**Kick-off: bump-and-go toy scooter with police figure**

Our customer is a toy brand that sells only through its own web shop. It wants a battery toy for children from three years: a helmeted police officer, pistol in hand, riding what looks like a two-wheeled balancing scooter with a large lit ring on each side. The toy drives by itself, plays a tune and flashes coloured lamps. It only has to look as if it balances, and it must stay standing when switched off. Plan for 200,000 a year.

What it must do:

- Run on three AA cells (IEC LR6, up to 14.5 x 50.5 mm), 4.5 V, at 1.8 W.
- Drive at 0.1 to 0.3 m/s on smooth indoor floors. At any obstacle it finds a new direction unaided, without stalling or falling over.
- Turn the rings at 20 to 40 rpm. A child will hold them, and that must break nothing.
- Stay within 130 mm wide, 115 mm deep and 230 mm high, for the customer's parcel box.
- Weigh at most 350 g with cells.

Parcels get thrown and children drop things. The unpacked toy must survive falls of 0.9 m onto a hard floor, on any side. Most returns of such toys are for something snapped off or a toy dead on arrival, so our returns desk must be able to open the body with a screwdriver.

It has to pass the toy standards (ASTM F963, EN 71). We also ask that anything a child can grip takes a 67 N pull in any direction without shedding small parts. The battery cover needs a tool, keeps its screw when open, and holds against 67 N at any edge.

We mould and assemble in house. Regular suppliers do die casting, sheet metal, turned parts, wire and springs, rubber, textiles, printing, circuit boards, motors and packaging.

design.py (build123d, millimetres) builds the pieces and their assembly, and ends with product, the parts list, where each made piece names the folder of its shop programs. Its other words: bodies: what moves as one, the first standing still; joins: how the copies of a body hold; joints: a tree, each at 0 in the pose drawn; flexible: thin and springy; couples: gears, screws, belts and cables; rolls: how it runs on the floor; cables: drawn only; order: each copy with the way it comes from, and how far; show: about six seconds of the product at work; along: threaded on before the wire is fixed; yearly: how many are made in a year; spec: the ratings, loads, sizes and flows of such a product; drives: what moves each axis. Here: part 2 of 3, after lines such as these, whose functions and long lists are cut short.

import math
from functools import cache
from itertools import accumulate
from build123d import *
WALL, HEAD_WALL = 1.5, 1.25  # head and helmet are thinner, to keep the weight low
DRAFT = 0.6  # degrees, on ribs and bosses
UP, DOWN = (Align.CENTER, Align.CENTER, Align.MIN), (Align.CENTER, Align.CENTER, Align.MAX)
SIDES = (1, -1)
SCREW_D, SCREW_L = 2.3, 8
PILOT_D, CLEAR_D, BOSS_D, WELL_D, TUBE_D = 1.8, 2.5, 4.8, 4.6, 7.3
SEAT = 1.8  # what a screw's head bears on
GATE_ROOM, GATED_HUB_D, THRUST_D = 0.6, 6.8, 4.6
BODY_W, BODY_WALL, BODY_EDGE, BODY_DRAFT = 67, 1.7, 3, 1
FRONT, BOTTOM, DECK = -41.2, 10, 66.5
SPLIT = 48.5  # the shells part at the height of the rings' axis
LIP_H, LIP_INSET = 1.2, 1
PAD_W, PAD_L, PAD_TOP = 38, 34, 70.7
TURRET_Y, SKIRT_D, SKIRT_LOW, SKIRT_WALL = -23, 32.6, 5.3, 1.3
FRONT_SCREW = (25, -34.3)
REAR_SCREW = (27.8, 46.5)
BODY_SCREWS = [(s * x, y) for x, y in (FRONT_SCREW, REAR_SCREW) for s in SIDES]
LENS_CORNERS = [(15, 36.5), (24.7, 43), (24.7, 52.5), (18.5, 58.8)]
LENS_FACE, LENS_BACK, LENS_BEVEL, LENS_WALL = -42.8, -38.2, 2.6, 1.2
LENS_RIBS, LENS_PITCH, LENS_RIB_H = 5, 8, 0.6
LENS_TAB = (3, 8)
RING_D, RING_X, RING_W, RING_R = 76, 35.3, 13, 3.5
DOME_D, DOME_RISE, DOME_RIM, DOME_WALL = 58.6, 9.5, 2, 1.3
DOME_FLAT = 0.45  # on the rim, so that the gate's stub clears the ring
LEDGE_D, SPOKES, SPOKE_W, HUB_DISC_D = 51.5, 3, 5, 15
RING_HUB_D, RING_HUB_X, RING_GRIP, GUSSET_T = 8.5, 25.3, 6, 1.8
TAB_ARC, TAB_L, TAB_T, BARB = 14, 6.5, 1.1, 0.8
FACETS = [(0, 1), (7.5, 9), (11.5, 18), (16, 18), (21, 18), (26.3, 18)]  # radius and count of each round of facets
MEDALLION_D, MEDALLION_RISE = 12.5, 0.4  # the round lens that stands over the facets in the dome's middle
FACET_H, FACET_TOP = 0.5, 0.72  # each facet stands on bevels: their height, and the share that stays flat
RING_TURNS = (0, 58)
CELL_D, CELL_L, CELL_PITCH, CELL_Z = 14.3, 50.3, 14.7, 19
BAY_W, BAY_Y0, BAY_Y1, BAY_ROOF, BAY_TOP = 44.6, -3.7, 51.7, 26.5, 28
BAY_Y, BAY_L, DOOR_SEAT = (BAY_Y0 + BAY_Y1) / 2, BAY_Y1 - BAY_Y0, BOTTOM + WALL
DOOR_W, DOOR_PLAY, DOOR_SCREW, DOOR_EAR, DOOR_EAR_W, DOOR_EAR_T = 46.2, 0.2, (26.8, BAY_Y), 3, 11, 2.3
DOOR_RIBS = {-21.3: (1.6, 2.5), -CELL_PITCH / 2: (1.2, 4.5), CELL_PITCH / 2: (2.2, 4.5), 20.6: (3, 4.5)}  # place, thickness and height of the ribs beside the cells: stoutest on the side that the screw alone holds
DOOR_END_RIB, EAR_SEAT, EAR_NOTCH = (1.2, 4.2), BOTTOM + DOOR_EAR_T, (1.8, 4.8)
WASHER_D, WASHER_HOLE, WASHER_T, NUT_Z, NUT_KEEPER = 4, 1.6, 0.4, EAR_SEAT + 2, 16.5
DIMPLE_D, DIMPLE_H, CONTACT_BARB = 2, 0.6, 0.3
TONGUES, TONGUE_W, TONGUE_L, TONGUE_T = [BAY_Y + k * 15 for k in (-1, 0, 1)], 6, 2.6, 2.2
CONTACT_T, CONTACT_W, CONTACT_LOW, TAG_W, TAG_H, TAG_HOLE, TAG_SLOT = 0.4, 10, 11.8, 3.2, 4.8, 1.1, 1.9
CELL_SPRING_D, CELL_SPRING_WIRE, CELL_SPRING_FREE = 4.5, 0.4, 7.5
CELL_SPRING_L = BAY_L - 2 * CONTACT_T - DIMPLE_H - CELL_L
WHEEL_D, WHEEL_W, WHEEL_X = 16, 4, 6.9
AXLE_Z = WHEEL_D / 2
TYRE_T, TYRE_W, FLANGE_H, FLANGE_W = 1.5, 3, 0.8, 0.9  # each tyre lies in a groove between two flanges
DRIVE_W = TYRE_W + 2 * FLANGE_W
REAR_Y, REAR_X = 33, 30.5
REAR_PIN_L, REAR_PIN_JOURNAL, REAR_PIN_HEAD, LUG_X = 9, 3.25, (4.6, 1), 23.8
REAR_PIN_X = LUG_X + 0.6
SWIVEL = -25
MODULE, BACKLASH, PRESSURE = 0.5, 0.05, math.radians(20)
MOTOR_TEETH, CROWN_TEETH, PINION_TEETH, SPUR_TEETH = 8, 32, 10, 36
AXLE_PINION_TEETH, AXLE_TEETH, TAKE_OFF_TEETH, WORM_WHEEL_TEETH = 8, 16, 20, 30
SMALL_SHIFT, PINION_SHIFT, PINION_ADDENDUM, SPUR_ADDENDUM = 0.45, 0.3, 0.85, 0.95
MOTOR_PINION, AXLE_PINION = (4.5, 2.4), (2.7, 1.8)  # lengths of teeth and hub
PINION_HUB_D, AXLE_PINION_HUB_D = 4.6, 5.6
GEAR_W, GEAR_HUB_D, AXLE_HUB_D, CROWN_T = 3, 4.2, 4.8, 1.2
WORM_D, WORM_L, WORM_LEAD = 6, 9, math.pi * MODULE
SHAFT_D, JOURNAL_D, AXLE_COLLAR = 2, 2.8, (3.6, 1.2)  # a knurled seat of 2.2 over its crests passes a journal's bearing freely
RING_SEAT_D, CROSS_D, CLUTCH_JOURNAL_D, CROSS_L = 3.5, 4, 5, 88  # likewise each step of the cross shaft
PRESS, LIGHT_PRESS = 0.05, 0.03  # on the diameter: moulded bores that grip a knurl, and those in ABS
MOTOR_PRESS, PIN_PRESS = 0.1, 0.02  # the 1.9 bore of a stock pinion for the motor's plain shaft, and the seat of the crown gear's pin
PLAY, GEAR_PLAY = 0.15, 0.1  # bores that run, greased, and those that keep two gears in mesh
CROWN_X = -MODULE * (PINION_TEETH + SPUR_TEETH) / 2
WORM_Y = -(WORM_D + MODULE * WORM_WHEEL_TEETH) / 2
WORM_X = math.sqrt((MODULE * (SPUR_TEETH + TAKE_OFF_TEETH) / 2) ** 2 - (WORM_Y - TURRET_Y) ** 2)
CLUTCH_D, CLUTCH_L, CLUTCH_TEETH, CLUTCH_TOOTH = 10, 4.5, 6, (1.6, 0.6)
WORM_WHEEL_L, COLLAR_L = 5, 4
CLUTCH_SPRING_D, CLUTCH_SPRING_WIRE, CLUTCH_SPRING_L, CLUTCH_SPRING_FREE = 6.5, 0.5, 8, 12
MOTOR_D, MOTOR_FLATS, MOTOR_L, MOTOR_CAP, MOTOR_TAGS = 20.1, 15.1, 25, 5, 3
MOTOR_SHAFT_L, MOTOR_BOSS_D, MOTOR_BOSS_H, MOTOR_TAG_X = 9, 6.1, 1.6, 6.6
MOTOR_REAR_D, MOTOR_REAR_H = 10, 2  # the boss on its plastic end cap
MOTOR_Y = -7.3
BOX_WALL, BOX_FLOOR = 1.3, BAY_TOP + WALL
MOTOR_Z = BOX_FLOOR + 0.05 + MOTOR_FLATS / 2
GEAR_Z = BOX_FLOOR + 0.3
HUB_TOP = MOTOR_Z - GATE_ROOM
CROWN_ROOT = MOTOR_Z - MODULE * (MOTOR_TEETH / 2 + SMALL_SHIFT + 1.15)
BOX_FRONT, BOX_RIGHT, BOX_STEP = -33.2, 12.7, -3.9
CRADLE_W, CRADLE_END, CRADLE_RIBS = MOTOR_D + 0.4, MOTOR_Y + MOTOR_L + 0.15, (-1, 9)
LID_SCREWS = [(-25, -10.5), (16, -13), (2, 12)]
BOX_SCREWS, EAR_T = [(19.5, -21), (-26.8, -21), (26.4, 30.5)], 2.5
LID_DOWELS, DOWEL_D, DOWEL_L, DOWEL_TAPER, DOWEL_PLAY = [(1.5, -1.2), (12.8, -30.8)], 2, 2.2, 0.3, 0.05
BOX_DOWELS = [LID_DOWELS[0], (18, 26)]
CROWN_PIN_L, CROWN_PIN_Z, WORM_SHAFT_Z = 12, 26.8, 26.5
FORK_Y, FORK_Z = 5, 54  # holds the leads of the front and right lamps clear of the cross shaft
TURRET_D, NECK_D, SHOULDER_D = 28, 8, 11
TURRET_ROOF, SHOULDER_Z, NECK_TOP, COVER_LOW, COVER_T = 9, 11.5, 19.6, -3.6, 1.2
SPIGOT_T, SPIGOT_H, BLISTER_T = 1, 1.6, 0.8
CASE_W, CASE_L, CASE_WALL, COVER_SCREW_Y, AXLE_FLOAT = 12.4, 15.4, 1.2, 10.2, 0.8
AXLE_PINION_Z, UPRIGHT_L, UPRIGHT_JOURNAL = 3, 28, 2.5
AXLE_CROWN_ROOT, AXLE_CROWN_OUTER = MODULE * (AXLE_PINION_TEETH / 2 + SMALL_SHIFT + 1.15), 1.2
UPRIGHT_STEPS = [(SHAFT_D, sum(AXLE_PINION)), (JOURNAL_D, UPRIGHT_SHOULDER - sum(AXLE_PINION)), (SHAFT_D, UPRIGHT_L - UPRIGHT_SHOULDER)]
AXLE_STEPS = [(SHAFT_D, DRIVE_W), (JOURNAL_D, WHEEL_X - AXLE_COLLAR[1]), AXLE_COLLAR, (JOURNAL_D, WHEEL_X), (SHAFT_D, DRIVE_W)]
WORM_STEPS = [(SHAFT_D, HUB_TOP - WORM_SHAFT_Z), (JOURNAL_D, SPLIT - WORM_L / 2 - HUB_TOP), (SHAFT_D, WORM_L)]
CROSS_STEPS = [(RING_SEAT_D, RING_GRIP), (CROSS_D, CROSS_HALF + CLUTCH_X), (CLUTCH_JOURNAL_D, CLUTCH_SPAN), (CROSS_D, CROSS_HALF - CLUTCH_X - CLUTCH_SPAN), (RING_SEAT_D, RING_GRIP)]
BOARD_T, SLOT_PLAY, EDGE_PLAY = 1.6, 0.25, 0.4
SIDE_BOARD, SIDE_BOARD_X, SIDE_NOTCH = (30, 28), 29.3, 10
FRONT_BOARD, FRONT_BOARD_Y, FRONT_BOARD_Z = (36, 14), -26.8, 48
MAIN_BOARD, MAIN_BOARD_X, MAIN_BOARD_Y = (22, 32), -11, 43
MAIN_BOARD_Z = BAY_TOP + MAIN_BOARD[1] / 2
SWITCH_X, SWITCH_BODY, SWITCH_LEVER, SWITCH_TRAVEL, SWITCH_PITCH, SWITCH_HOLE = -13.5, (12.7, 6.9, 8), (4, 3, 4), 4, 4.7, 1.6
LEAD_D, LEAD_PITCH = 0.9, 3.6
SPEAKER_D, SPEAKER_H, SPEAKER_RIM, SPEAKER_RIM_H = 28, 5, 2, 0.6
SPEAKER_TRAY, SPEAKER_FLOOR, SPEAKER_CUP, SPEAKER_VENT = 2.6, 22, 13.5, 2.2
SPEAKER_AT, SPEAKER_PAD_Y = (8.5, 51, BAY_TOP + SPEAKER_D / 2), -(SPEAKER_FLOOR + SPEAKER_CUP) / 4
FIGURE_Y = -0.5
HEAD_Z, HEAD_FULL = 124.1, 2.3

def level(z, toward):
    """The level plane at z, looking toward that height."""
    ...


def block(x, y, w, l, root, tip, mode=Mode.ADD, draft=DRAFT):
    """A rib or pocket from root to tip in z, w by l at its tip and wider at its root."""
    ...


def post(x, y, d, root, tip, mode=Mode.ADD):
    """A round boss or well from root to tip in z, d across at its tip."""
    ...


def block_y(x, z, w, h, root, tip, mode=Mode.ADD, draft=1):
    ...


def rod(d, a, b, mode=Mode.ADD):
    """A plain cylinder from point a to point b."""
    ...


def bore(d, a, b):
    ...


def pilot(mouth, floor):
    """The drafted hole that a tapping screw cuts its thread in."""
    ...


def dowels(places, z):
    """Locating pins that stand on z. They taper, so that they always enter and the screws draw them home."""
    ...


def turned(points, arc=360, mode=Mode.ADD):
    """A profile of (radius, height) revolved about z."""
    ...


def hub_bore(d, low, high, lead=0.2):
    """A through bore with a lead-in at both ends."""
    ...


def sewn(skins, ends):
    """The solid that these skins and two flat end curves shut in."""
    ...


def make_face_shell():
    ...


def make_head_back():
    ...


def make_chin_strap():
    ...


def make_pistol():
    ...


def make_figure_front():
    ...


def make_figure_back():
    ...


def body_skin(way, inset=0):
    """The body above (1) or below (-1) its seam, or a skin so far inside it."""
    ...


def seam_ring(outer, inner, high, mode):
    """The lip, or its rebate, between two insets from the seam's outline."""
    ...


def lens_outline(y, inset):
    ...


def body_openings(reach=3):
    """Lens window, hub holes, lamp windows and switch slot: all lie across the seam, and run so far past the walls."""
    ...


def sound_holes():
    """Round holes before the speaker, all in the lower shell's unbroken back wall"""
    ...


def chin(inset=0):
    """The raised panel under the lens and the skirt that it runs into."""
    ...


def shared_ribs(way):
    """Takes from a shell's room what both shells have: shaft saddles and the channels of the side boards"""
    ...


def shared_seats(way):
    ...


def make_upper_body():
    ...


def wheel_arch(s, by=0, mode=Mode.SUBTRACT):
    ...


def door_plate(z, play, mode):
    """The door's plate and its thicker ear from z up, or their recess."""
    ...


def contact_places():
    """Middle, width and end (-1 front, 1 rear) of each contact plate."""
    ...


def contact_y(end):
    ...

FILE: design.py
def battery_bay():
    """The room for the cells, with slots for the contacts and ribs between the cells"""
    with BuildPart() as bay:
        block(0, BAY_Y, BAY_W, BAY_L + 0.04, BOTTOM - 1, BAY_ROOF)
        for end in SIDES:
            block(0, BAY_Y + end * (BAY_L / 2 - 0.35), BAY_W + 2, 2.25, BAY_ROOF + 0.5, CELL_Z - 1, Mode.SUBTRACT)
        for x, w, end in contact_places():  # leaves a keeper before each edge of the plate
            block(x, contact_y(end) - end * 1.78, w - 2.2, 4, BOTTOM - 1, BAY_ROOF)
        for s in SIDES:
            block(s * CELL_PITCH / 2, BAY_Y, 1.1, BAY_L - 16, BAY_ROOF + 0.5, BAY_ROOF - 3.5, Mode.SUBTRACT)
        for x, w, end in contact_places():
            block(x, contact_y(end), w + 0.04, CONTACT_T + 0.04, BOTTOM - 1, BAY_ROOF)
    return bay.part


def tongue_window(y):
    with BuildPart() as window:
        block(-BAY_W / 2 - 0.9, y, 2.2, TONGUE_W + 0.6, BOTTOM - 1, DOOR_SEAT + TONGUE_T + 0.9)
    return window.part


def make_lower_body():
    with BuildPart() as room:
        add(body_skin(-1, BODY_WALL))
        add(chin(BODY_WALL))
        block(0, BAY_Y + 2, BAY_W + 2 * WALL, BAY_L + 2 * WALL + 4, BOTTOM, BAY_TOP, Mode.SUBTRACT)
        shared_ribs(-1)
        for s in SIDES:
            x, y = FRONT_SCREW
            post(s * x, y, TUBE_D, BOTTOM, SPLIT + 1, Mode.SUBTRACT)
            block(s * (x + 0.9), LENS_BACK, 1.6, 4, BOTTOM, SPLIT - LENS_TAB[1] / 2 - 0.2, Mode.SUBTRACT)
            x, y = REAR_SCREW
            block(s * (x + 0.3), y, TUBE_D + 1.8, TUBE_D, BOTTOM, SPLIT + 1, Mode.SUBTRACT)
            wheel_arch(s, WALL)
            block(MAIN_BOARD_X + s * (MAIN_BOARD[0] / 2 + 0.3), MAIN_BOARD_Y + BOARD_T / 2, 3.2, BOARD_T + 2.8, BAY_ROOF, SPLIT - 5, Mode.SUBTRACT)
            block(SPEAKER_AT[0] + s * SPEAKER_D / 2, SPEAKER_AT[1] + 0.4, 3, 5.8, BOTTOM, SPLIT - 2, Mode.SUBTRACT)
        for x, y in BOX_SCREWS:
            post(x, y, BOSS_D, BOTTOM, BAY_TOP, Mode.SUBTRACT)
        block(BOX_SCREWS[2][0] - 1.8, BOX_SCREWS[2][1], 3, BOSS_D - 0.6, BOTTOM, BAY_TOP, Mode.SUBTRACT)  # ties that boss to the bay
        post(*DOOR_SCREW, 7, BOTTOM, NUT_KEEPER + 0.3, Mode.SUBTRACT)
        block(*DOOR_SCREW, 2 * DOOR_EAR + 3.6, DOOR_EAR_W + 3.6, BOTTOM, EAR_SEAT + WALL, Mode.SUBTRACT)  # over the door's ear
    with BuildPart() as lower:
        add(body_skin(-1))
        add(chin())
        add(room.part, mode=Mode.SUBTRACT)
        seam_ring(LIP_INSET + 0.05, BODY_WALL - 0.02, LIP_H, Mode.ADD)
        add(body_openings(), mode=Mode.SUBTRACT)
        add(sound_holes(), mode=Mode.SUBTRACT)
        shared_seats(-1)
        dowels(BOX_DOWELS, BAY_TOP)
        for x, y in BODY_SCREWS:
            post(x, y, WELL_D, BOTTOM - 1, SPLIT - SEAT, Mode.SUBTRACT)
            bore(CLEAR_D, (x, y, SPLIT - 3), (x, y, SPLIT))
        for x, y in BOX_SCREWS:
            pilot((x, y, BAY_TOP), (x, y, BAY_TOP - 14))
        # battery bay with the door's seat, its nut and the windows for its tongues
        add(battery_bay(), mode=Mode.SUBTRACT)
        door_plate(BOTTOM, DOOR_PLAY, Mode.SUBTRACT)
        block(DOOR_SCREW[0] + DOOR_EAR, DOOR_SCREW[1] + EAR_NOTCH[1] / 2, *EAR_NOTCH, BOTTOM - 1, EAR_SEAT, Mode.SUBTRACT)  # opens the ear's recess into the wheel arch
        add([tongue_window(y) for y in TONGUES], mode=Mode.SUBTRACT)
        bore(2.2, (*DOOR_SCREW, BOTTOM), (*DOOR_SCREW, BAY_TOP))
        post(*DOOR_SCREW, WASHER_D + 0.6, BOTTOM, EAR_SEAT + WASHER_T + 0.2, Mode.SUBTRACT)
        with BuildSketch(Plane.XY.offset(NUT_Z)):
            with Locations(DOOR_SCREW):
                RegularPolygon(2.06, 6, major_radius=False)  # keys an ISO 4032 M2 nut; the gearbox's peg keeps it in
        extrude(amount=4, mode=Mode.SUBTRACT)
        for end in SIDES:  # each tag comes up through the roof with its lead already soldered on
            block(-end * CELL_PITCH, contact_y(end) - end * (TAG_SLOT / 2 - 0.25), TAG_W + 0.4, TAG_SLOT, BAY_ROOF - 1, BAY_TOP + 0.1, Mode.SUBTRACT)
        # slots of the sound board and of the speaker's 28 mm rim
        block(MAIN_BOARD_X, MAIN_BOARD_Y + BOARD_T / 2, MAIN_BOARD[0] + EDGE_PLAY, BOARD_T + SLOT_PLAY, SPLIT, BAY_TOP, Mode.SUBTRACT)
        block(SPEAKER_AT[0], SPEAKER_AT[1] - 0.55, SPEAKER_D + EDGE_PLAY, 1.1 + SLOT_PLAY, SPLIT, BAY_TOP, Mode.SUBTRACT)
        for s in SIDES:  # lugs for the rear wheels' pins
            wheel_arch(s)
            block(s * (LUG_X + REAR_X - 0.4) / 2, REAR_Y, REAR_X - 0.4 - LUG_X, 4.6, BOTTOM + 0.5, AXLE_Z - 2.4)
            bore(SHAFT_D - LIGHT_PRESS, (s * REAR_PIN_X, REAR_Y, AXLE_Z), (s * REAR_X, REAR_Y, AXLE_Z))
    return lower.part


def make_battery_door():
    with BuildPart() as door:
        door_plate(0, 0, Mode.ADD)
        span = BAY_L - 2 * CONTACT_T - DOOR_END_RIB[0] - 0.4
        for x, (thick, high) in DOOR_RIBS.items():  # a frame of ribs beside the cells and under their poles carries every edge to the tongues and the screw
            block(x, BAY_Y, thick, span, 1, WALL + high)
        for k in (-1, 0, 1):
            bore(CELL_PITCH + 0.05, *[(k * CELL_PITCH, y, CELL_Z - BOTTOM) for y in (BAY_Y0, BAY_Y1)])
        for end in SIDES:
            block(0, BAY_Y + end * span / 2, BAY_W - 0.4, DOOR_END_RIB[0], 1, WALL + DOOR_END_RIB[1])
        for y in TONGUES:
            with BuildSketch(Plane.XZ.offset(-y)):
                x, low = -DOOR_W / 2, BODY_WALL + 0.15
                with BuildLine():
                    Polyline((x + 3, 1), (x, 1), (x, low), (x - TONGUE_L + 0.4, low), (x - TONGUE_L, low + 0.3), (x - TONGUE_L, low + TONGUE_T - 0.3), (x + 1.8, low + TONGUE_T), close=True)
                make_face()
            extrude(amount=TONGUE_W / 2, both=True)
        bore(2.2, (*DOOR_SCREW, 0), (*DOOR_SCREW, DOOR_EAR_T))
    return door.part


def make_front_lens():
    knee = FRONT - 0.1

    def pane(inset, proud=0):
        bevel = LENS_BEVEL + inset * 0.4
        return Solid.make_loft([lens_outline(y, i).wire() for y, i in ((LENS_BACK, inset), (knee + inset * 0.5, inset + 0.06), (LENS_FACE + inset - proud, bevel))], ruled=True)

    with BuildPart() as ribs:
        for k in range(LENS_RIBS):
            block_y((k - (LENS_RIBS - 1) / 2) * LENS_PITCH, SPLIT, 0.8, 30, knee, LENS_FACE - 1, draft=12)
        add(pane(0.02, LENS_RIB_H), mode=Mode.INTERSECT)
    with BuildPart() as lens:
        add(pane(0))
        add(ribs.part)
        for s in SIDES:
            block_y(s * (LENS_CORNERS[1][0] + LENS_TAB[0] / 2 - 0.5), SPLIT - 0.6, LENS_TAB[0] + 1, LENS_TAB[1] - 1.4, LENS_BACK, LENS_BACK - 1.1)
        add(pane(LENS_WALL), mode=Mode.SUBTRACT)
    return lens.part


# ---------------------------------------------------------------- rings and domes


def sector(points, arc, middle):
    """A profile revolved through a short arc about the direction middle."""
    with BuildPart() as piece:
        turned(points, arc)
    return piece.part.rotate(Axis.Z, middle - arc / 2)


def tab_turns():
    return [360 * (k + 0.5) / SPOKES for k in range(SPOKES)]


def make_ring():
    r, mouth, seat = RING_D / 2, DOME_D / 2 + 0.15, RING_W - DOME_RIM
    under, hub_end = seat - WALL, RING_HUB_X - RING_X
    with BuildPart() as ring:
        with BuildSketch(Plane.XZ) as profile:
            with BuildLine():
                Polyline((r, 0), (r - 0.2, RING_W), (mouth + 0.4, RING_W), (mouth, RING_W - 0.4), (mouth, seat), (LEDGE_D / 2, seat), (LEDGE_D / 2, under), (mouth + WALL - 0.1, under),
                         (mouth + WALL, RING_W - WALL), (r - 0.17 - WALL, RING_W - WALL), (r - WALL, 0), close=True)
            make_face()
            fillet(profile.vertices().group_by(Axis.Y)[-1].sort_by(Axis.X)[-1], RING_R)
            fillet(profile.vertices().filter_by_position(Axis.Y, RING_W - WALL - 0.01, RING_W - WALL + 0.01).sort_by(Axis.X)[-1], RING_R - WALL)
        revolve(axis=Axis.Z)
        with BuildSketch(Plane.XY.offset(under)):
            Circle(HUB_DISC_D / 2)
            with PolarLocations(LEDGE_D / 4 + 0.5, SPOKES):
                Rectangle(LEDGE_D / 2, SPOKE_W)
        extrude(amount=WALL)
        with BuildPart():  # gussets under the spokes, deepest at the hub
            with BuildSketch(level(under, 0)):
                with PolarLocations(LEDGE_D / 4 + 1.5, SPOKES):
                    Rectangle(LEDGE_D / 2, GUSSET_T)
            extrude(amount=under, taper=1)
            turned([(0, 0.2), (RING_HUB_D / 2 + 2, 0.2), (LEDGE_D / 2 + 2, under - 2), (LEDGE_D / 2 + 2, seat), (0, seat)], mode=Mode.INTERSECT)
        post(0, 0, RING_HUB_D, under, hub_end)
        end, guide, grip = CROSS_L / 2 - RING_X, CROSS_D / 2, (RING_SEAT_D - LIGHT_PRESS) / 2  # the shaft's end stops on the floor of the bore
        turned([(0, hub_end), (guide + 0.5, hub_end), (guide + 0.2, hub_end + 0.4), (guide + 0.04, end - RING_GRIP + 0.2), (grip, end - RING_GRIP + 0.6), (grip, end), (0, end)], mode=Mode.SUBTRACT)
        catch = seat - TAB_L + 0.2
        for turn in tab_turns():  # slots for the dome's tabs, and the lugs that they catch under
            add(sector([(mouth, under + 0.1), (mouth + 1.3, under + 0.1), (mouth + 1.2, catch), (mouth, catch)], TAB_ARC + 1, turn))
            add(sector([(mouth - TAB_T - 1.25, 0), (mouth + 0.13, 0), (mouth + 0.02, RING_W), (mouth - TAB_T - 1.25, RING_W)], TAB_ARC + 2, turn), mode=Mode.SUBTRACT)
    return ring.part


def faceted(inset):
    """The dome as a cut stone: a flat for each facet, tangent to one sphere."""
    r = DOME_D / 2
    sphere = (r * r + DOME_RISE**2) / (2 * DOME_RISE)
    centre = DOME_RIM + DOME_RISE - sphere
    with BuildPart() as stone:
        with BuildSketch(Plane.XY.offset(-2)):
            RegularPolygon(r + 1, FACETS[-1][1], major_radius=False)
        extrude(amount=20)
        for k, (out, count) in enumerate(FACETS):
            tilt = math.asin(out / sphere)
            for n in range(count):
                turn = 2 * math.pi * (n + k % 2 / 2) / count
                way = Vector(math.sin(tilt) * math.cos(turn), math.sin(tilt) * math.sin(turn), math.cos(tilt))
                split(bisect_by=Plane(Vector(0, 0, centre) + way * (sphere - inset), z_dir=way), keep=Keep.BOTTOM)
    return stone.part


def bevelled(facet):
    """The faces of a facet that is raised on its bevels."""
    middle, edges = facet.center(), [(e @ 0, e @ 1) for e in facet.outer_wire().order_edges()]
    up = lambda p: middle + (p - middle) * FACET_TOP + facet.normal_at() * FACET_H
    return [Face(Wire.make_polygon(corners)) for corners in ([up(a) for a, _ in edges], *[(a, b, up(b), up(a)) for a, b in edges])]


def make_dome():
    r = DOME_D / 2
    with BuildPart() as room:
        add(faceted(FACET_H + 1.1))
        turned([(0, -1), (r - DOME_WALL, -1), (r - DOME_WALL - 0.3, 15), (0, 15)], mode=Mode.INTERSECT)
        split(bisect_by=Plane.YZ.offset(r - DOME_FLAT - DOME_WALL), keep=Keep.BOTTOM)
    with BuildPart() as dome:
        add(sewn([Shell([part for f in faceted(FACET_H).faces() for part in (bevelled(f) if f.normal_at().Z > 0.5 else [f])])], []))
        turned([(0, 0), (r, 0), (r - 0.3, 15), (0, 15)], mode=Mode.INTERSECT)
        split(bisect_by=Plane.YZ.offset(r - DOME_FLAT), keep=Keep.BOTTOM)
        with BuildSketch(Plane.XZ):
            with BuildLine():
                rim, top = (MEDALLION_D / 2, DOME_RIM + DOME_RISE), (0, DOME_RIM + DOME_RISE + MEDALLION_RISE)
                TangentArc(top, rim, tangent=(1, 0))
                Polyline(rim, (rim[0] + 0.4, rim[1] - 1.4), (0, rim[1] - 1.4), top)
            make_face()
        revolve(axis=Axis.Z)
        add(room.part, mode=Mode.SUBTRACT)
        for turn in tab_turns():
            add(sector([(r - TAB_T - 0.15, 0.2), (r - 0.02, 0.2), (r + 0.08, -TAB_L), (r + BARB, -TAB_L), (r + BARB, -TAB_L - 0.3), (r - 0.1, -TAB_L - 2), (r - TAB_T, -TAB_L - 2)], TAB_ARC, turn))
    return dome.part


# ---------------------------------------------------------------- gears and shafts


def polar(r, turn):
    return Vector(r * math.cos(turn), r * math.sin(turn))


def half_tooth(count, shift, r, backlash=BACKLASH):
    """Half the angle that an involute tooth fills at radius r, and its pressure angle there."""
    pitch = MODULE * count / 2
    pressure = math.acos(min(pitch * math.cos(PRESSURE) / r, 1))
    thick = MODULE * (math.pi / 2 + 2 * shift * math.tan(PRESSURE)) - backlash
    return thick / 2 / pitch + math.tan(PRESSURE) - PRESSURE - math.tan(pressure) + pressure, pressure


def spur_teeth(count, shift, addendum, width, backlash=BACKLASH):
    """An involute wheel on z = 0, with a tooth on +x."""
    pitch = MODULE * count / 2
    root, tip = pitch + MODULE * (shift - 1.25), pitch + MODULE * (shift + addendum)
    foot = max(root, pitch * math.cos(PRESSURE))
    flank = [(r, half_tooth(count, shift, r, backlash)[0]) for r in (foot, (foot + tip) / 2, tip)]
    edges, step = [], 2 * math.pi / count
    for k in range(count):
        for s in SIDES:
            edges.append(Edge.make_three_point_arc(*[polar(r, k * step + s * a) for r, a in flank]))
            if foot > root:
                edges.append(Edge.make_line(*[polar(r, k * step + s * flank[0][1]) for r in (root, foot)]))
        edges.append(Edge.make_line(*[polar(tip, k * step + s * flank[2][1]) for s in SIDES]))
        edges.append(Edge.make_line(polar(root, k * step + flank[0][1]), polar(root, (k + 1) * step - flank[0][1])))
    extrude(Face(Wire(edges)), width, dir=(0, 0, 1))


def crown_teeth(count, pinion, shift, z, outer=1.15):
    """Face teeth on the plane z for that pinion, with a tooth on +x, and the plate under them; they reach to outer times the pitch radius."""
    pitch, sections = MODULE * count / 2, []
    root = MODULE * (pinion / 2 + shift + 1.15)
    for share in (0.98, outer):
        r = share * MODULE * pinion / 2
        half, pressure = half_tooth(pinion, shift, r)
        thick = lambda depth: min(2 * r * (math.pi / pinion - half) - 2 * BACKLASH + 2 * (depth - r) * math.tan(pressure), 1.8 * math.pi * r / pinion)
        edge = [(thick(root) / 2, z), (thick(root - 2 * MODULE) / 2, z + 2 * MODULE)]
        sections.append(Wire.make_polygon([(share * pitch, s * u, w) for s in SIDES for u, w in edge[::s]]))
    tooth = Solid.make_loft(sections, ruled=True)
    rod(2 * outer * pitch + 0.3, (0, 0, z - CROWN_T), (0, 0, z))
    with PolarLocations(0, count):
        add(tooth)


def small_pinion(count, lengths, hub, press):
    """Teeth with a plain hub on them, whose thick ring keeps the grip on the shaft."""
    width, top = lengths[0], sum(lengths)
    with BuildPart() as pinion:
        spur_teeth(count, SMALL_SHIFT, PINION_ADDENDUM, width)
        post(0, 0, hub, width, top)
        hub_bore(SHAFT_D - press, 0, top, 0.15)
    return pinion.part


def make_motor_pinion():
    return small_pinion(MOTOR_TEETH, MOTOR_PINION, PINION_HUB_D, MOTOR_PRESS)


def make_axle_pinion():
    return small_pinion(AXLE_PINION_TEETH, AXLE_PINION, AXLE_PINION_HUB_D, PRESS)


def make_crown_gear():
    root, top = CROWN_ROOT - GEAR_Z, HUB_TOP - GEAR_Z
    with BuildPart() as gear:
        spur_teeth(PINION_TEETH, PINION_SHIFT, 1, root - CROWN_T)
        crown_teeth(CROWN_TEETH, MOTOR_TEETH, SMALL_SHIFT, root)
        post(0, 0, GATED_HUB_D, root, top)
        hub_bore(SHAFT_D + GEAR_PLAY, 0, top)
    return gear.part


def make_spur_gear():
    top, rim = HUB_TOP - GEAR_Z, MODULE * SPUR_TEETH / 2 - 2.2
    with BuildPart() as gear:
        spur_teeth(SPUR_TEETH, -PINION_SHIFT, SPUR_ADDENDUM, GEAR_W)
        turned([(GEAR_HUB_D / 2, 1.5), (rim - 0.1, 1.5), (rim, GEAR_W), (GEAR_HUB_D / 2, GEAR_W)], mode=Mode.SUBTRACT)
        post(0, 0, GEAR_HUB_D, 1.5, GEAR_W - 0.2)
        post(0, 0, GEAR_HUB_D - 0.7, GEAR_W - 0.2, top)  # slimmer where it passes the crown gear
        hub_bore(SHAFT_D - PRESS, 0, top)
    return gear.part


def make_take_off_gear():
    top = HUB_TOP - GEAR_Z
    with BuildPart() as gear:
        spur_teeth(TAKE_OFF_TEETH, PINION_SHIFT, 1, GEAR_W)
        post(0, 0, GATED_HUB_D, GEAR_W, top)
        hub_bore(SHAFT_D - PRESS, 0, top)
    return gear.part


def make_axle_crown():
    back = AXLE_CROWN_ROOT - CASE_W / 2 + CASE_WALL + 0.1
    with BuildPart() as gear:
        crown_teeth(AXLE_TEETH, AXLE_PINION_TEETH, SMALL_SHIFT, 0, AXLE_CROWN_OUTER)
        post(0, 0, AXLE_HUB_D, 0, AXLE_CROWN_ROOT)
        post(0, 0, AXLE_HUB_D, -CROWN_T, back)
        hub_bore(JOURNAL_D - PRESS, back, AXLE_CROWN_ROOT)
    return gear.part


def make_worm():
    """One right-hand start; its groove crosses +x at z = 0."""
    tip, root, half = WORM_D / 2 + MODULE, WORM_D / 2 - 1.25 * MODULE, WORM_L / 2
    wide = lambda r: WORM_LEAD / 4 + BACKLASH / 2 + (r - WORM_D / 2) * math.tan(PRESSURE)
    section = Face(Wire.make_polygon([(r, 0, s * wide(r)) for s in SIDES for r in (root, tip + 0.2)[::s]]))
    groove = Solid.sweep(section, Wire([Edge.make_helix(WORM_LEAD, WORM_LEAD, WORM_D / 2)]), is_frenet=True)
    with BuildPart() as worm:
        turned([(0, -half), (root - 0.1, -half), (root - 0.1, 0.4 - half), (tip, 1.1 - half), (tip, half - 1.1), (root - 0.1, half - 0.4), (root - 0.1, half), (0, half)])
        for k in range(-3, 3):
            add(groove.translate((0, 0, k * WORM_LEAD)), mode=Mode.SUBTRACT)
        hub_bore(SHAFT_D - PRESS, -half, half + 1)
    return worm.part


def clutch_teeth(z, way, mode):
    """Radial ramps on the face z, which ride out of their grooves when a ring is held."""
    wide, high = CLUTCH_TOOTH
    with BuildPart() as ramp:
        with BuildSketch(Plane.YZ.offset(CROSS_D / 2 + (1.2 if mode == Mode.ADD else 1.1))):
            with BuildLine():
                Polyline((-wide / 2, z), (wide / 2, z), (0.12, z + way * high), (-0.12, z + way * high), close=True)
            make_face()
        extrude(amount=1.55 if mode == Mode.ADD else 2.5)
    with PolarLocations(0, CLUTCH_TEETH):
        add(ramp.part, mode=mode)


def make_worm_wheel():
    low, top = -WORM_WHEEL_L / 2 + GEAR_W / 2, WORM_WHEEL_L / 2 + GEAR_W / 2
    with BuildPart() as wheel:
        spur_teeth(WORM_WHEEL_TEETH, 0, 1, GEAR_W, 0.2)  # straight teeth, thinned for the worm's lead
        post(0, 0, CLUTCH_D, 0, low)
        post(0, 0, CLUTCH_SPRING_D + 1, GEAR_W, top)
        clutch_teeth(low, 1, Mode.SUBTRACT)
        hub_bore(CLUTCH_JOURNAL_D + GEAR_PLAY, low, top, 0.1)
    return wheel.part


def make_clutch_hub():
    with BuildPart() as hub:
        post(0, 0, CLUTCH_D, CLUTCH_L, 0)
        clutch_teeth(CLUTCH_L, 1, Mode.ADD)
        hub_bore(CROSS_D - PRESS, 0, CLUTCH_L)
    return hub.part


def make_spring_collar():
    with BuildPart() as collar:
        post(0, 0, CLUTCH_SPRING_D + 1.4, 0, COLLAR_L)
        hub_bore(CROSS_D - PRESS, 0, COLLAR_L)
    return collar.part


def coil(d, wire, length):
    with BuildPart() as spring:
        Cylinder(d / 2, length, align=UP)
        Cylinder(d / 2 - wire, length, align=UP, mode=Mode.SUBTRACT)
    return spring.part


def make_clutch_spring():
    return coil(CLUTCH_SPRING_D, CLUTCH_SPRING_WIRE, CLUTCH_SPRING_L)


def make_cell_spring():
    return coil(CELL_SPRING_D, CELL_SPRING_WIRE, CELL_SPRING_L)


def shaft_profile(steps):
    """Wire struck to its steps, with both ends pointed; each hub is pressed home against a shoulder.
    Diamond knurls are rolled on the seats, and grip no bore but their own hub's; their crests stand 0.1 proud and are not drawn"""
    ends = [0, *accumulate(length for _, length in steps)]
    (first, _), *shoulders, (last, top) = [(d / 2, z) for (d, _), *span in zip(steps, ends, ends[1:]) for z in span]
    return [(0, 0), (first - 0.15, 0), (first, 0.3), *shoulders, (last, top - 0.3), (last - 0.15, top), (0, top)]


def shaft(steps):
    with BuildPart() as wire:
        turned(shaft_profile(steps))
    return wire.part


def make_drive_axle():
    return shaft(AXLE_STEPS)


def make_upright_shaft():
    return shaft(UPRIGHT_STEPS)


def make_worm_shaft():
    return shaft(WORM_STEPS)


def make_cross_shaft():
    return shaft(CROSS_STEPS)


def rear_pin_profile():
    """The wheel passes the knurled tip freely, and the journal's shoulder stops on the lug."""
    r, journal, (head, high) = SHAFT_D / 2, JOURNAL_D / 2, REAR_PIN_HEAD
    return [(0, -REAR_PIN_L), (r - 0.15, -REAR_PIN_L), (r, 0.3 - REAR_PIN_L), (r, -REAR_PIN_JOURNAL), (journal, -REAR_PIN_JOURNAL), (journal, 0),
            (head / 2, 0), (head / 2, high - 0.3), (head / 2 - 0.3, high), (0, high)]


def make_rear_pin():
    with BuildPart() as pin:
        turned(rear_pin_profile())
    return pin.part


# ---------------------------------------------------------------- wheels and turret


def make_drive_wheel():
    r, rim = WHEEL_D / 2 - TYRE_T, WHEEL_D / 2 - TYRE_T + FLANGE_H
    with BuildPart() as wheel:
        turned([(0, 0), (rim, 0), (rim, FLANGE_W), (r, FLANGE_W), (r, FLANGE_W + TYRE_W), (rim, FLANGE_W + TYRE_W), (rim, DRIVE_W - 0.4), (rim - 0.4, DRIVE_W),
                (r - 1.3, DRIVE_W), (r - 1.4, 1.6), (2.4, 1.6), (2.3, DRIVE_W), (0, DRIVE_W)])
        hub_bore(SHAFT_D - PRESS, 0, DRIVE_W)
    return wheel.part


def make_tyre():
    with BuildPart() as tyre:
        Cylinder(WHEEL_D / 2, TYRE_W, align=UP)
        fillet(tyre.edges().filter_by(GeomType.CIRCLE), 0.6)
        Cylinder(WHEEL_D / 2 - TYRE_T - 0.2, TYRE_W, align=UP, mode=Mode.SUBTRACT)  # stretched over the wheel
    return tyre.part


def make_rear_wheel():
    """Its web lies in the middle, and the pin's head in the outer dish"""
    r, hub = WHEEL_D / 2, WHEEL_W - REAR_PIN_HEAD[1] - 0.2
    with BuildPart() as wheel:
        turned([(0, 0), (2.8, 0), (2.85, hub - WALL), (r - 1.45, hub - WALL), (r - 1.4, 0), (r - 0.5, 0), (r - 0.04, 0.6), (r, WHEEL_W - 0.6), (r - 0.5, WHEEL_W),
                (r - 1.4, WHEEL_W), (r - 1.5, hub), (0, hub)])
        hub_bore(JOURNAL_D + PLAY, 0, hub)
    return wheel.part


def axle_seats():
    """Half bearings of the drive axle: round on the crown's side, a slot on the other so that this wheel can lift and slip."""
    bore(JOURNAL_D + GEAR_PLAY, (0, 0, 0), (CASE_W / 2 + 0.3, 0, 0))
    with BuildSketch(Plane.YZ) as slot:
        SlotCenterToCenter(AXLE_FLOAT, JOURNAL_D + PLAY, rotation=90)
    extrude(slot.sketch, -CASE_W / 2 - 0.3, mode=Mode.SUBTRACT)


def make_turret():
    roof_top, thrust = TURRET_ROOF + 1.4, AXLE_PINION_Z + sum(AXLE_PINION) + 0.2
    with BuildPart() as turret:
        block(0, 0, CASE_W, CASE_L, TURRET_ROOF, 0)
        block(0, 0, CASE_W - 2 * CASE_WALL - 0.2, CASE_L - 2 * CASE_WALL - 0.2, 0, TURRET_ROOF, Mode.SUBTRACT)
        axle_seats()
        turned([(0, TURRET_ROOF), (TURRET_D / 2, TURRET_ROOF), (TURRET_D / 2 - 0.1, roof_top), (SHOULDER_D / 2 + 0.1, roof_top), (SHOULDER_D / 2, SHOULDER_Z), (NECK_D / 2, SHOULDER_Z),
                (NECK_D / 2 - 0.09, NECK_TOP - 0.4), (NECK_D / 2 - 0.4, NECK_TOP), (0, NECK_TOP)])
        post(0, 0, JOURNAL_D + 2.6, TURRET_ROOF, thrust)
        for s in SIDES:
            post(0, s * COVER_SCREW_Y, BOSS_D, TURRET_ROOF, 0)
            block(0, s * (CASE_L / 2 + 0.3), 2.4, 1.6, TURRET_ROOF, 0)
            pilot((0, s * COVER_SCREW_Y, 0), (0, s * COVER_SCREW_Y, TURRET_ROOF - 1))
        hub_bore(JOURNAL_D + PLAY, thrust, NECK_TOP)
    return turret.part


def make_turret_cover():
    floor, belly = COVER_LOW + COVER_T, AXLE_CROWN_OUTER * MODULE * AXLE_TEETH / 2 + 0.4
    inside, teeth = (CASE_W - 2 * CASE_WALL, CASE_L - 2 * CASE_WALL), (AXLE_CROWN_ROOT - 2 * MODULE - 0.4, AXLE_CROWN_ROOT + CROWN_T + 0.4)
    with BuildPart() as cover:
        post(0, 0, TURRET_D, COVER_LOW, floor)
        for s in SIDES:
            block(s * (CASE_W / 2 + 5.1), 0, 10, WHEEL_D, floor + 0.1, COVER_LOW - 0.1, Mode.SUBTRACT)  # notches for the wheels
            post(0, s * COVER_SCREW_Y, TUBE_D - 0.4, floor, 0)
        block(0, 0, CASE_W, CASE_L, floor, 0)
        with BuildPart() as spigot:  # its two ends enter the turret's case, and line the half bearings up
            block(0, 0, inside[0] - 0.12, inside[1] - 0.12, 0, SPIGOT_H)
            chamfer(spigot.edges().group_by(Axis.Z)[-1], 0.3)
        with BuildPart() as blister:  # round the crown gear, 2 mm clear of the floor
            rod(2 * (belly + BLISTER_T), (teeth[0] - 1, 0, 0), (teeth[1] + 1, 0, 0))
            split(bisect_by=Plane.XY.offset(floor), keep=Keep.BOTTOM)
        block(0, 0, inside[0] - 0.06, inside[1] - 2 * SPIGOT_T - 0.2, SPIGOT_H, floor, Mode.SUBTRACT)
        bore(2 * belly, (teeth[0], 0, 0), (teeth[1], 0, 0))
        bore(AXLE_HUB_D + 0.6, (-0.6, 0, 0), (inside[0] / 2 - 0.03, 0, 0))
        axle_seats()
        for s in SIDES:
            post(0, s * COVER_SCREW_Y, WELL_D, COVER_LOW, -COVER_T, Mode.SUBTRACT)
            bore(CLEAR_D, (0, s * COVER_SCREW_Y, floor), (0, s * COVER_SCREW_Y, 0))
    return cover.part


# ---------------------------------------------------------------- gearbox


def box_outline(z, by):
    """The gearbox seen from above: its inside."""
    left, right = CROWN_X - CRADLE_W / 2 - by, CROWN_X + CRADLE_W / 2 + by
    with BuildSketch(Plane.XY.offset(z)) as outline:
        with BuildLine():
            Polyline((left, BOX_FRONT - by), (BOX_RIGHT + by, BOX_FRONT - by), (BOX_RIGHT + by, BOX_STEP + by), (right, BOX_STEP + by), (right, CRADLE_END + by), (left, CRADLE_END + by), close=True)
        make_face()
        fillet(outline.vertices().group_by(Axis.Y)[0], 9 + by)
        fillet(outline.vertices().group_by(Axis.X)[-1].sort_by(Axis.Y)[-1], 4 + by)
    return outline.sketch


def can(y0, y1, by, mode):
    """The 130 motor's flatted can between two y, so much larger all round."""
    with BuildSketch(Plane.XZ.offset(-y0)) as section:
        with Locations((CROWN_X, MOTOR_Z)):
            Circle(MOTOR_D / 2 + by)
            Rectangle(2 * MOTOR_D, MOTOR_FLATS + 2 * by, mode=Mode.INTERSECT)
    extrude(section.sketch, y1 - y0, dir=(0, 1, 0), mode=mode)


def rear_saddle(by=0):
    """The opening in the rear wall for the end cap's 10 mm boss and the tags beside it, or one so much larger all round."""
    with BuildSketch(Plane.XZ.offset(0.5 - CRADLE_END)) as opening:
        with Locations((CROWN_X, MOTOR_Z)):
            Circle(MOTOR_REAR_D / 2 + 0.05 + by)
            SlotCenterToCenter(2 * MOTOR_TAG_X, 3 + 2 * by)
    return opening.sketch


def motor_seats():
    """Saddles for the 130 motor's two bosses."""
    bore(MOTOR_BOSS_D + 0.1, (CROWN_X, MOTOR_Y - 2, MOTOR_Z), (CROWN_X, MOTOR_Y + 1, MOTOR_Z))
    extrude(rear_saddle(), 2.5, dir=(0, 1, 0), mode=Mode.SUBTRACT)

def ear(z, x, y, high):
    """A flat lug from the box's wall out to a screw."""
    inward = math.copysign(3, CROWN_X - x)
    with BuildSketch(Plane.XY.offset(z)) as lug:
        with Locations((x + inward, y)):
            SlotCenterToCenter(2 * abs(inward), BOSS_D + 0.4)
    extrude(lug.sketch, high)


def make_gearbox_base():
    shoulder, high = AXLE_Z + SHOULDER_Z, MOTOR_Z - BOX_FLOOR
    with BuildPart() as room:
        extrude(box_outline(MOTOR_Z, 0.08), -high, taper=DRAFT)
        block(CROWN_X - 0.7, MOTOR_Y - 0.75, CRADLE_W + 1.4, 1.2, BOX_FLOOR - 1, MOTOR_Z + 1, Mode.SUBTRACT)
        for y in CRADLE_RIBS:
            block(CROWN_X, y, CRADLE_W + 1, 1.1, BOX_FLOOR - 1, MOTOR_Z - 3, Mode.SUBTRACT)
    with BuildPart() as base:
        extrude(box_outline(BAY_TOP, BOX_WALL + 0.1), MOTOR_Z - BAY_TOP, taper=DRAFT)
        for x, y in BOX_SCREWS[:2]:
            ear(BAY_TOP, x, y, EAR_T)
        with BuildSketch(Plane.XY.offset(BAY_TOP)):  # an arm to the third screw, and on to the peg over the door's nut
            for a, b in (((CROWN_X + CRADLE_W / 2, CRADLE_END - 2), BOX_SCREWS[2]), (DOOR_SCREW, BOX_SCREWS[2])):
                SlotCenterPoint(tuple((Vector(a) + Vector(b)) / 2)[:2], b, BOSS_D + 0.4)
        extrude(amount=EAR_T)
        post(*DOOR_SCREW, 3.2, BAY_TOP, NUT_KEEPER)
        for x, y in LID_SCREWS:
            ear(BAY_TOP, x, y, WALL)
            post(x, y, BOSS_D, BOX_FLOOR, MOTOR_Z)
        for x, y in LID_DOWELS:
            post(x, y, BOSS_D - 0.4, BAY_TOP, MOTOR_Z)
            bore(DOWEL_D + DOWEL_PLAY, (x, y, BAY_TOP), (x, y, MOTOR_Z - 2))
        dowels(LID_DOWELS, MOTOR_Z)
        bore(DOWEL_D + DOWEL_PLAY, (*BOX_DOWELS[1], BAY_TOP), (*BOX_DOWELS[1], BAY_TOP + EAR_T))
        add(room.part, mode=Mode.SUBTRACT)
        can(MOTOR_Y, CRADLE_RIBS[-1] + 2, 0.05, Mode.SUBTRACT)
        motor_seats()
        post(0, TURRET_Y, SHOULDER_D, BAY_TOP, shoulder)
        for x, y, d in ((0, TURRET_Y, SHOULDER_D), (CROWN_X, TURRET_Y, GEAR_HUB_D), (WORM_X, WORM_Y, GEAR_HUB_D)):  # thrust faces
            post(x, y, d, BOX_FLOOR, GEAR_Z - 0.05)
        post(CROWN_X, TURRET_Y, BOSS_D, BAY_TOP, CROWN_PIN_Z - 1.5)
        bore(SHAFT_D - PIN_PRESS, (CROWN_X, TURRET_Y, CROWN_PIN_Z), (CROWN_X, TURRET_Y, GEAR_Z))
        post(0, TURRET_Y, NECK_D + 0.05, shoulder, AXLE_Z + NECK_TOP + GATE_ROOM, Mode.SUBTRACT)
        bore(JOURNAL_D + GEAR_PLAY, (0, TURRET_Y, shoulder), (0, TURRET_Y, GEAR_Z))  # the spur gear's own lower bearing, over the turret's neck
        post(WORM_X, WORM_Y, BOSS_D, BAY_TOP, WORM_SHAFT_Z + 0.5)  # the worm shaft's foot stands out of it, on the anvil when the worm is pressed
        bore(SHAFT_D + GEAR_PLAY, (WORM_X, WORM_Y, WORM_SHAFT_Z), (WORM_X, WORM_Y, GEAR_Z))
        for x, y in LID_SCREWS:
            pilot((x, y, MOTOR_Z), (x, y, BOX_FLOOR))
        for x, y in BOX_SCREWS:
            bore(CLEAR_D, (x, y, BAY_TOP), (x, y, BAY_TOP + EAR_T))
    return base.part


def make_gearbox_lid():
    top, board_y, board_low = MOTOR_Z + BOX_WALL, FRONT_BOARD_Y - BOARD_T / 2, FRONT_BOARD_Z - FRONT_BOARD[1] / 2
    pinion_y, upright_top, thrust = MOTOR_Y - MOTOR_SHAFT_L - 0.5, AXLE_Z + AXLE_PINION_Z + UPRIGHT_L, HUB_TOP + 0.15
    with BuildPart() as hood:
        can(MOTOR_Y - 1.5, CRADLE_END + BOX_WALL, BOX_WALL - 0.05, Mode.ADD)
        rod(8.8, (CROWN_X, pinion_y - BOX_WALL, MOTOR_Z), (CROWN_X, MOTOR_Y, MOTOR_Z))
        split(bisect_by=Plane.XY.offset(MOTOR_Z + 0.5))
        for y, way in ((MOTOR_Y - 1.5, -1), (CRADLE_END + BOX_WALL, 1)):  # draft on its ends
            with Locations(Plane((CROWN_X, y, top + 3.2 * (way < 0)), (1, 0, 0), (0, way, 0.02))):
                with Locations((0, -way * 6, 0)):
                    Box(30, 12, 1, align=UP, mode=Mode.SUBTRACT)
    with BuildPart() as lid:
        extrude(box_outline(MOTOR_Z, BOX_WALL), BOX_WALL)
        for x, y in LID_SCREWS:
            ear(MOTOR_Z, x, y, BOX_WALL)
        block(0, board_y, FRONT_BOARD[0] + 3.6, BOARD_T + 3.2, MOTOR_Z, top)
        for x, y in LID_DOWELS:
            rod(BOSS_D, (x, y, MOTOR_Z), (x, y, top))
            bore(DOWEL_D + DOWEL_PLAY, (x, y, MOTOR_Z), (x, y, top))
        add(hood.part)
        with BuildPart(mode=Mode.SUBTRACT):
            can(MOTOR_Y - 1, CRADLE_END + 1, 0.05, Mode.ADD)
            block(CROWN_X, MOTOR_Y + MOTOR_L / 2, 2 * MOTOR_D, MOTOR_L + 0.25, MOTOR_Z, MOTOR_Z + MOTOR_FLATS / 2 + 1, Mode.INTERSECT)
        bore(MOTOR_BOSS_D + 0.1, (CROWN_X, pinion_y, MOTOR_Z), (CROWN_X, MOTOR_Y, MOTOR_Z))
        motor_seats()
        for x, y in ((CROWN_X, TURRET_Y), (WORM_X, WORM_Y)):  # thrust bosses over the crown gear and the take-off gear
            post(x, y, THRUST_D, MOTOR_Z, thrust)
        post(CROWN_X, TURRET_Y, BOSS_D, top, CROWN_PIN_Z + CROWN_PIN_L + 1.4)
        bore(SHAFT_D + DOWEL_PLAY, (CROWN_X, TURRET_Y, thrust), (CROWN_X, TURRET_Y, CROWN_PIN_Z + CROWN_PIN_L + 0.2))
        post(0, TURRET_Y, BOSS_D, top, upright_top + 1.2)  # holds the upright shaft's end, and so the spur gear in mesh
        bore(SHAFT_D + GEAR_PLAY, (0, TURRET_Y, MOTOR_Z), (0, TURRET_Y, upright_top + 0.3))
        post(WORM_X, WORM_Y, JOURNAL_D + 2.8, top, SPLIT - WORM_L / 2 - 0.3)
        bore(JOURNAL_D + GEAR_PLAY, (WORM_X, WORM_Y, MOTOR_Z), (WORM_X, WORM_Y, SPLIT))
        post(WORM_X, WORM_Y, JOURNAL_D + 0.3, thrust, SPLIT - WORM_L / 2 - 3, Mode.SUBTRACT)  # relieved under the bearing
        block(CROWN_X, FORK_Y, 2 * LEAD_D + 2.6, 1.2, MOTOR_Z + MOTOR_FLATS / 2 + 0.5, FORK_Z + 3.5)
        block(CROWN_X, FORK_Y, 2 * LEAD_D + 0.2, 3, FORK_Z + 4, FORK_Z, Mode.SUBTRACT)
        for s in SIDES:  # slotted posts for the front lamp board
            block(s * FRONT_BOARD[0] / 2, board_y, 3, BOARD_T + 2.7, top, FRONT_BOARD_Z + 2)
        block(0, board_y, FRONT_BOARD[0] + EDGE_PLAY, BOARD_T + SLOT_PLAY, FRONT_BOARD_Z + 3, board_low, Mode.SUBTRACT)
        for x, y in LID_SCREWS:
            bore(CLEAR_D, (x, y, MOTOR_Z), (x, y, top))
    return lid.part


# ---------------------------------------------------------------- contacts and boards


def contact_outline(w, tag):
    """A plate seen from the cells, from its lower edge: barbs bite the ends of its slot, and a tag takes the wire."""
    high, edge = BAY_ROOF - CONTACT_LOW, w / 2 - 0.4
    half = [(edge, 0), (edge, high - 4.5), (w / 2 + CONTACT_BARB, high - 4.5), (w / 2 + CONTACT_BARB, high - 3.9), (edge, high - 1.5), (edge, high)]
    if tag:
        half += [(TAG_W / 2, high), (TAG_W / 2, high + TAG_H)]
    return half + [(-x, y) for x, y in half[::-1]]


def tag_hole():
    return 0, BAY_ROOF - CONTACT_LOW + TAG_H - 1.7


def dimples(w):
    """One before each cell: a plus pole bears on it, or a spring sits round it. The keepers stand higher, so the flat end of a reversed cell meets no metal."""
    return [(x, CELL_Z - CONTACT_LOW) for x in sorted({s * (w - CONTACT_W) / 2 for s in SIDES})]


def contact(w, tag):
    with BuildPart() as plate:
        with BuildSketch():
            with BuildLine():
                Polyline(*contact_outline(w, tag), close=True)
            make_face()
            if tag:
                with Locations(tag_hole()):
                    Circle(TAG_HOLE / 2, mode=Mode.SUBTRACT)
        extrude(amount=CONTACT_T)
        for z, mode in ((CONTACT_T, Mode.ADD), (0, Mode.SUBTRACT)):
            with Locations(*[(x, y, z) for x, y in dimples(w)]):
                Cone(DIMPLE_D / 2 + DIMPLE_H, DIMPLE_D / 2, DIMPLE_H, align=UP, mode=mode)
    return plate.part


def make_bridge_contact():
    return contact(CELL_PITCH + CONTACT_W, False)


def make_end_contact():
    return contact(CONTACT_W, True)


def board_outline(size, notch=0):
    """Corners of a board about its middle; a notch from the top edge lets the ring's hub pass."""
    w, h = size[0] / 2, size[1] / 2
    cut = [(notch / 2, h), (notch / 2, -notch / 4), (notch / 4, -notch / 2), (-notch / 4, -notch / 2), (-notch / 2, -notch / 4), (-notch / 2, h)]
    return [(-w, -h), (w, -h), (w, h), *(cut if notch else []), (-w, h)]


def bare_board(size, notch=0):
    with BuildPart() as board:
        with BuildSketch():
            with BuildLine():
                Polyline(*board_outline(size, notch), close=True)
            make_face()
        extrude(amount=BOARD_T)
    return board.part


def make_side_lamp_board():
    return bare_board(SIDE_BOARD, SIDE_NOTCH)


def make_front_lamp_board():
    return bare_board(FRONT_BOARD)


def switch_on_board():
    return MAIN_BOARD_X - SWITCH_X, SPLIT - MAIN_BOARD_Z


def make_sound_board():
    x, y = switch_on_board()
    with BuildPart() as board:
        add(bare_board(MAIN_BOARD))
        with Locations(*[(x + k * SWITCH_PITCH, y) for k in (-1, 0, 1)]):
            Hole(SWITCH_HOLE / 2)
    return board.part


# ---------------------------------------------------------------- bought parts


def screw(d, length, head, high, point):
    with BuildPart() as pan:
        turned([(0, -length), (d / 2 - point[0], -length), (d / 2, point[1] - length), (d / 2, 0), (head / 2, 0), (head / 2, 0.55 * high), (0.33 * head, high), (0, high)])
        with Locations((0, 0, high)):
            Box(0.5 * head, 0.5, 1.6, mode=Mode.SUBTRACT)
            Box(0.5, 0.5 * head, 1.6, mode=Mode.SUBTRACT)
    return pan.part


def make_tapping_screw():
    return screw(SCREW_D, SCREW_L, 4.4, 1.9, (0.9, 1.84))


def make_door_screw():
    return screw(2, 6, 4, 1.6, (0.25, 0.25))


def make_door_nut():
    with BuildPart() as nut:
        with BuildSketch():
            RegularPolygon(2, 6, major_radius=False)
            Circle(1, mode=Mode.SUBTRACT)
        extrude(amount=1.6)
    return nut.part


def make_door_washer():
    """Its hole has the thread's core size: it sits behind the crests, and so keeps the screw on the open door."""
    with BuildPart() as washer:
        Cylinder(WASHER_D / 2, WASHER_T, align=UP)
        Hole(WASHER_HOLE / 2)
    return washer.part


def make_crown_pin():
    return shaft([(SHAFT_D, CROWN_PIN_L)])


def make_cell():
    r, can_l = CELL_D / 2, CELL_L - 1.2
    with BuildPart() as cell:
        turned([(0, 0), (r - 0.4, 0), (r, 0.5), (r, can_l - 0.5), (r - 0.4, can_l), (2.55, can_l), (2.55, CELL_L), (0, CELL_L)])
    return cell.part


def make_motor():
    with BuildPart() as motor:
        for less, top, length in ((0, 0, MOTOR_L - MOTOR_CAP), (1, MOTOR_CAP - MOTOR_L, MOTOR_CAP)):  # the can and its plastic end cap
            with BuildSketch(Plane.XY.offset(top)):
                Circle((MOTOR_D - less) / 2)
                Rectangle(MOTOR_D + 1, MOTOR_FLATS - less, mode=Mode.INTERSECT)
            extrude(amount=-length)
        fillet(motor.faces().sort_by(Axis.Z)[-1].edges(), 0.9)
        rod(MOTOR_BOSS_D, (0, 0, 0), (0, 0, MOTOR_BOSS_H))
        rod(MOTOR_REAR_D, (0, 0, -MOTOR_L), (0, 0, -MOTOR_L - MOTOR_REAR_H))
        bore(SHAFT_D + 0.04, (0, 0, -2.6), (0, 0, MOTOR_BOSS_H))
        with Locations(*[(s * MOTOR_TAG_X, 0, -MOTOR_L) for s in SIDES]):
            Box(0.4, 2, MOTOR_TAGS, align=DOWN)
    return motor.part


def make_motor_shaft():
    with BuildPart() as spindle:
        rod(SHAFT_D, (0, 0, -2.5), (0, 0, MOTOR_SHAFT_L))
        chamfer(spindle.edges().group_by(Axis.Z)[-1], 0.2)
    return spindle.part


def make_switch_body():
    length, width, high = SWITCH_BODY
    with BuildPart() as body:
        Box(length - 0.4, width - 0.4, high, align=UP)
        with Locations((0, 0, high)):
            Box(length, width, high - 0.8, align=DOWN)  # the steel frame
            Box(SWITCH_LEVER[0] + SWITCH_TRAVEL + 0.2, SWITCH_LEVER[1] + 0.2, 2, mode=Mode.SUBTRACT)
        with GridLocations(SWITCH_PITCH, 0, 3, 1):
            Box(1.2, 0.4, 3.2, align=DOWN)
    return body.part


def make_switch_lever():
    with BuildPart() as lever:
        with Locations((-SWITCH_TRAVEL / 2, 0, SWITCH_BODY[2] - 0.95)):
            Box(*SWITCH_LEVER[:2], SWITCH_LEVER[2] + 0.95, align=UP)
    return lever.part


def make_speaker_basket():
    a, b, g = SPEAKER_D / 2 - SPEAKER_RIM - 0.8, SPEAKER_FLOOR / 2, -SPEAKER_RIM_H
    with BuildPart() as basket:
        turned([(0, -SPEAKER_TRAY), (b, -SPEAKER_TRAY), (a, g), (SPEAKER_D / 2, g), (SPEAKER_D / 2, g - 0.5), (a + 0.5, g - 0.5), (b + 0.4, -SPEAKER_TRAY - 0.5), (0, -SPEAKER_TRAY - 0.5)])
        with PolarLocations((SPEAKER_CUP + SPEAKER_FLOOR) / 4, 6):
            Hole(SPEAKER_VENT / 2, SPEAKER_H)
        rod(SPEAKER_CUP, (0, 0, -SPEAKER_H), (0, 0, -SPEAKER_TRAY))  # the magnet in its cup
    return basket.part


def make_speaker_cone():
    a, g, c, low = SPEAKER_D / 2 - SPEAKER_RIM, -SPEAKER_RIM_H, SPEAKER_CUP * 0.36, 0.6 - SPEAKER_TRAY
    film = [(a - 0.02, g), (a - 2.8, g), (c, low), (c / 2, low + 0.9), (0, low + 1.2)]
    with BuildPart() as cone:
        turned(film + [(r, z + 0.25) for r, z in film[::-1]])
    return cone.part


def make_speaker_gasket():
    with BuildPart() as gasket:
        Cylinder(SPEAKER_D / 2, SPEAKER_RIM_H, align=DOWN)
        Cylinder(SPEAKER_D / 2 - SPEAKER_RIM, SPEAKER_RIM_H, align=DOWN, mode=Mode.SUBTRACT)
    return gasket.part


def make_speaker_terminals():
    with BuildPart() as terminals:
        with Locations((0, SPEAKER_PAD_Y, -SPEAKER_TRAY - 0.5)):
            Box(5.1, 3.6, 0.6, align=DOWN)
    return terminals.part


# ---------------------------------------------------------------- places

X, Y, Z = (1, 0, 0), (0, 1, 0), (0, 0, 1)
BELOW, AHEAD = (0, 0, -1), (0, -1, 0)


def at(origin, z_dir=Z, x_dir=None):
    """A piece's place: where its origin lies, and the ways of its z and x."""
    return Plane(origin, x_dir or (Z if z_dir[0] else X), z_dir).location


def ring_place(s):
    return Pos(s * RING_X, 0, SPLIT) * Rot(-RING_TURNS[s < 0], 0, 0) * at((0, 0, 0), (s, 0, 0), AHEAD)


def cell_way(k):
    """1 if the cell's plus points to the rear."""
    return 1 if k else -1


def cell_start(k):
    """The y of the plate under the cell's spring."""
    return BAY_Y - cell_way(k) * (BAY_L / 2 - CONTACT_T)


def contact_place(x, end):
    return at((x, contact_y(end) + end * CONTACT_T / 2, CONTACT_LOW), (0, -end, 0), (end, 0, 0))


TURRET = Pos(0, TURRET_Y, AXLE_Z) * Rot(0, 0, SWIVEL)
AXLE_WAY = (math.cos(math.radians(SWIVEL)), math.sin(math.radians(SWIVEL)), 0)
MOTOR = at((CROWN_X, MOTOR_Y, MOTOR_Z), AHEAD)
FIGURE, HEAD_AT = Pos(0, FIGURE_Y, PAD_TOP), Pos(0, FIGURE_Y, HEAD_Z)
SPEAKER = at(SPEAKER_AT, Y)
SOUND_BOARD = at((MAIN_BOARD_X, MAIN_BOARD_Y, MAIN_BOARD_Z), Y, (-1, 0, 0))
FRONT_LAMPS = at((0, FRONT_BOARD_Y, FRONT_BOARD_Z), AHEAD)
SIDE_LAMPS = {s: at((s * SIDE_BOARD_X, 0, SPLIT), (s, 0, 0), (0, s, 0)) for s in SIDES}
SWITCH = SOUND_BOARD * Pos(*switch_on_board(), BOARD_T)
SPUR_TURN, TAKE_OFF_WAY = 180 / SPUR_TEETH, math.degrees(math.atan2(WORM_Y - TURRET_Y, WORM_X))
TAKE_OFF_TURN = TAKE_OFF_WAY + 180 + (TAKE_OFF_WAY - SPUR_TURN) * SPUR_TEETH / TAKE_OFF_TEETH + 180 / TAKE_OFF_TEETH

if __name__ == "__main__":
    ring, dome, side_board = make_ring(), make_dome(), make_side_lamp_board()
    drive_wheel, tyre, rear_wheel, rear_pin = make_drive_wheel(), make_tyre(), make_rear_wheel(), make_rear_pin()
    tapping_screw = make_tapping_screw()
    cell, cell_spring, bridge, end_contact = make_cell(), make_cell_spring(), make_bridge_contact(), make_end_contact()
    assembly = Compound(children=[
        Location() * make_lower_body(),  # Lower body-1
        Location() * make_upper_body(),  # Upper body-1
        Location() * make_front_lens(),  # Front lens-1
        Pos(0, 0, BOTTOM) * make_battery_door(),  # Battery door-1
        *[ring_place(s) * ring for s in SIDES],  # Ring
        *[ring_place(s) * Pos(0, 0, RING_W - DOME_RIM) * dome for s in SIDES],  # Dome
        FIGURE * make_figure_front(),  # Figure front-1
        FIGURE * make_figure_back(),  # Figure back-1
        FIGURE * make_pistol(),  # Pistol-1
        HEAD_AT * make_face_shell(),  # Face shell-1
        HEAD_AT * make_head_back(),  # Head back-1
        HEAD_AT * make_chin_strap(),  # Chin strap-1
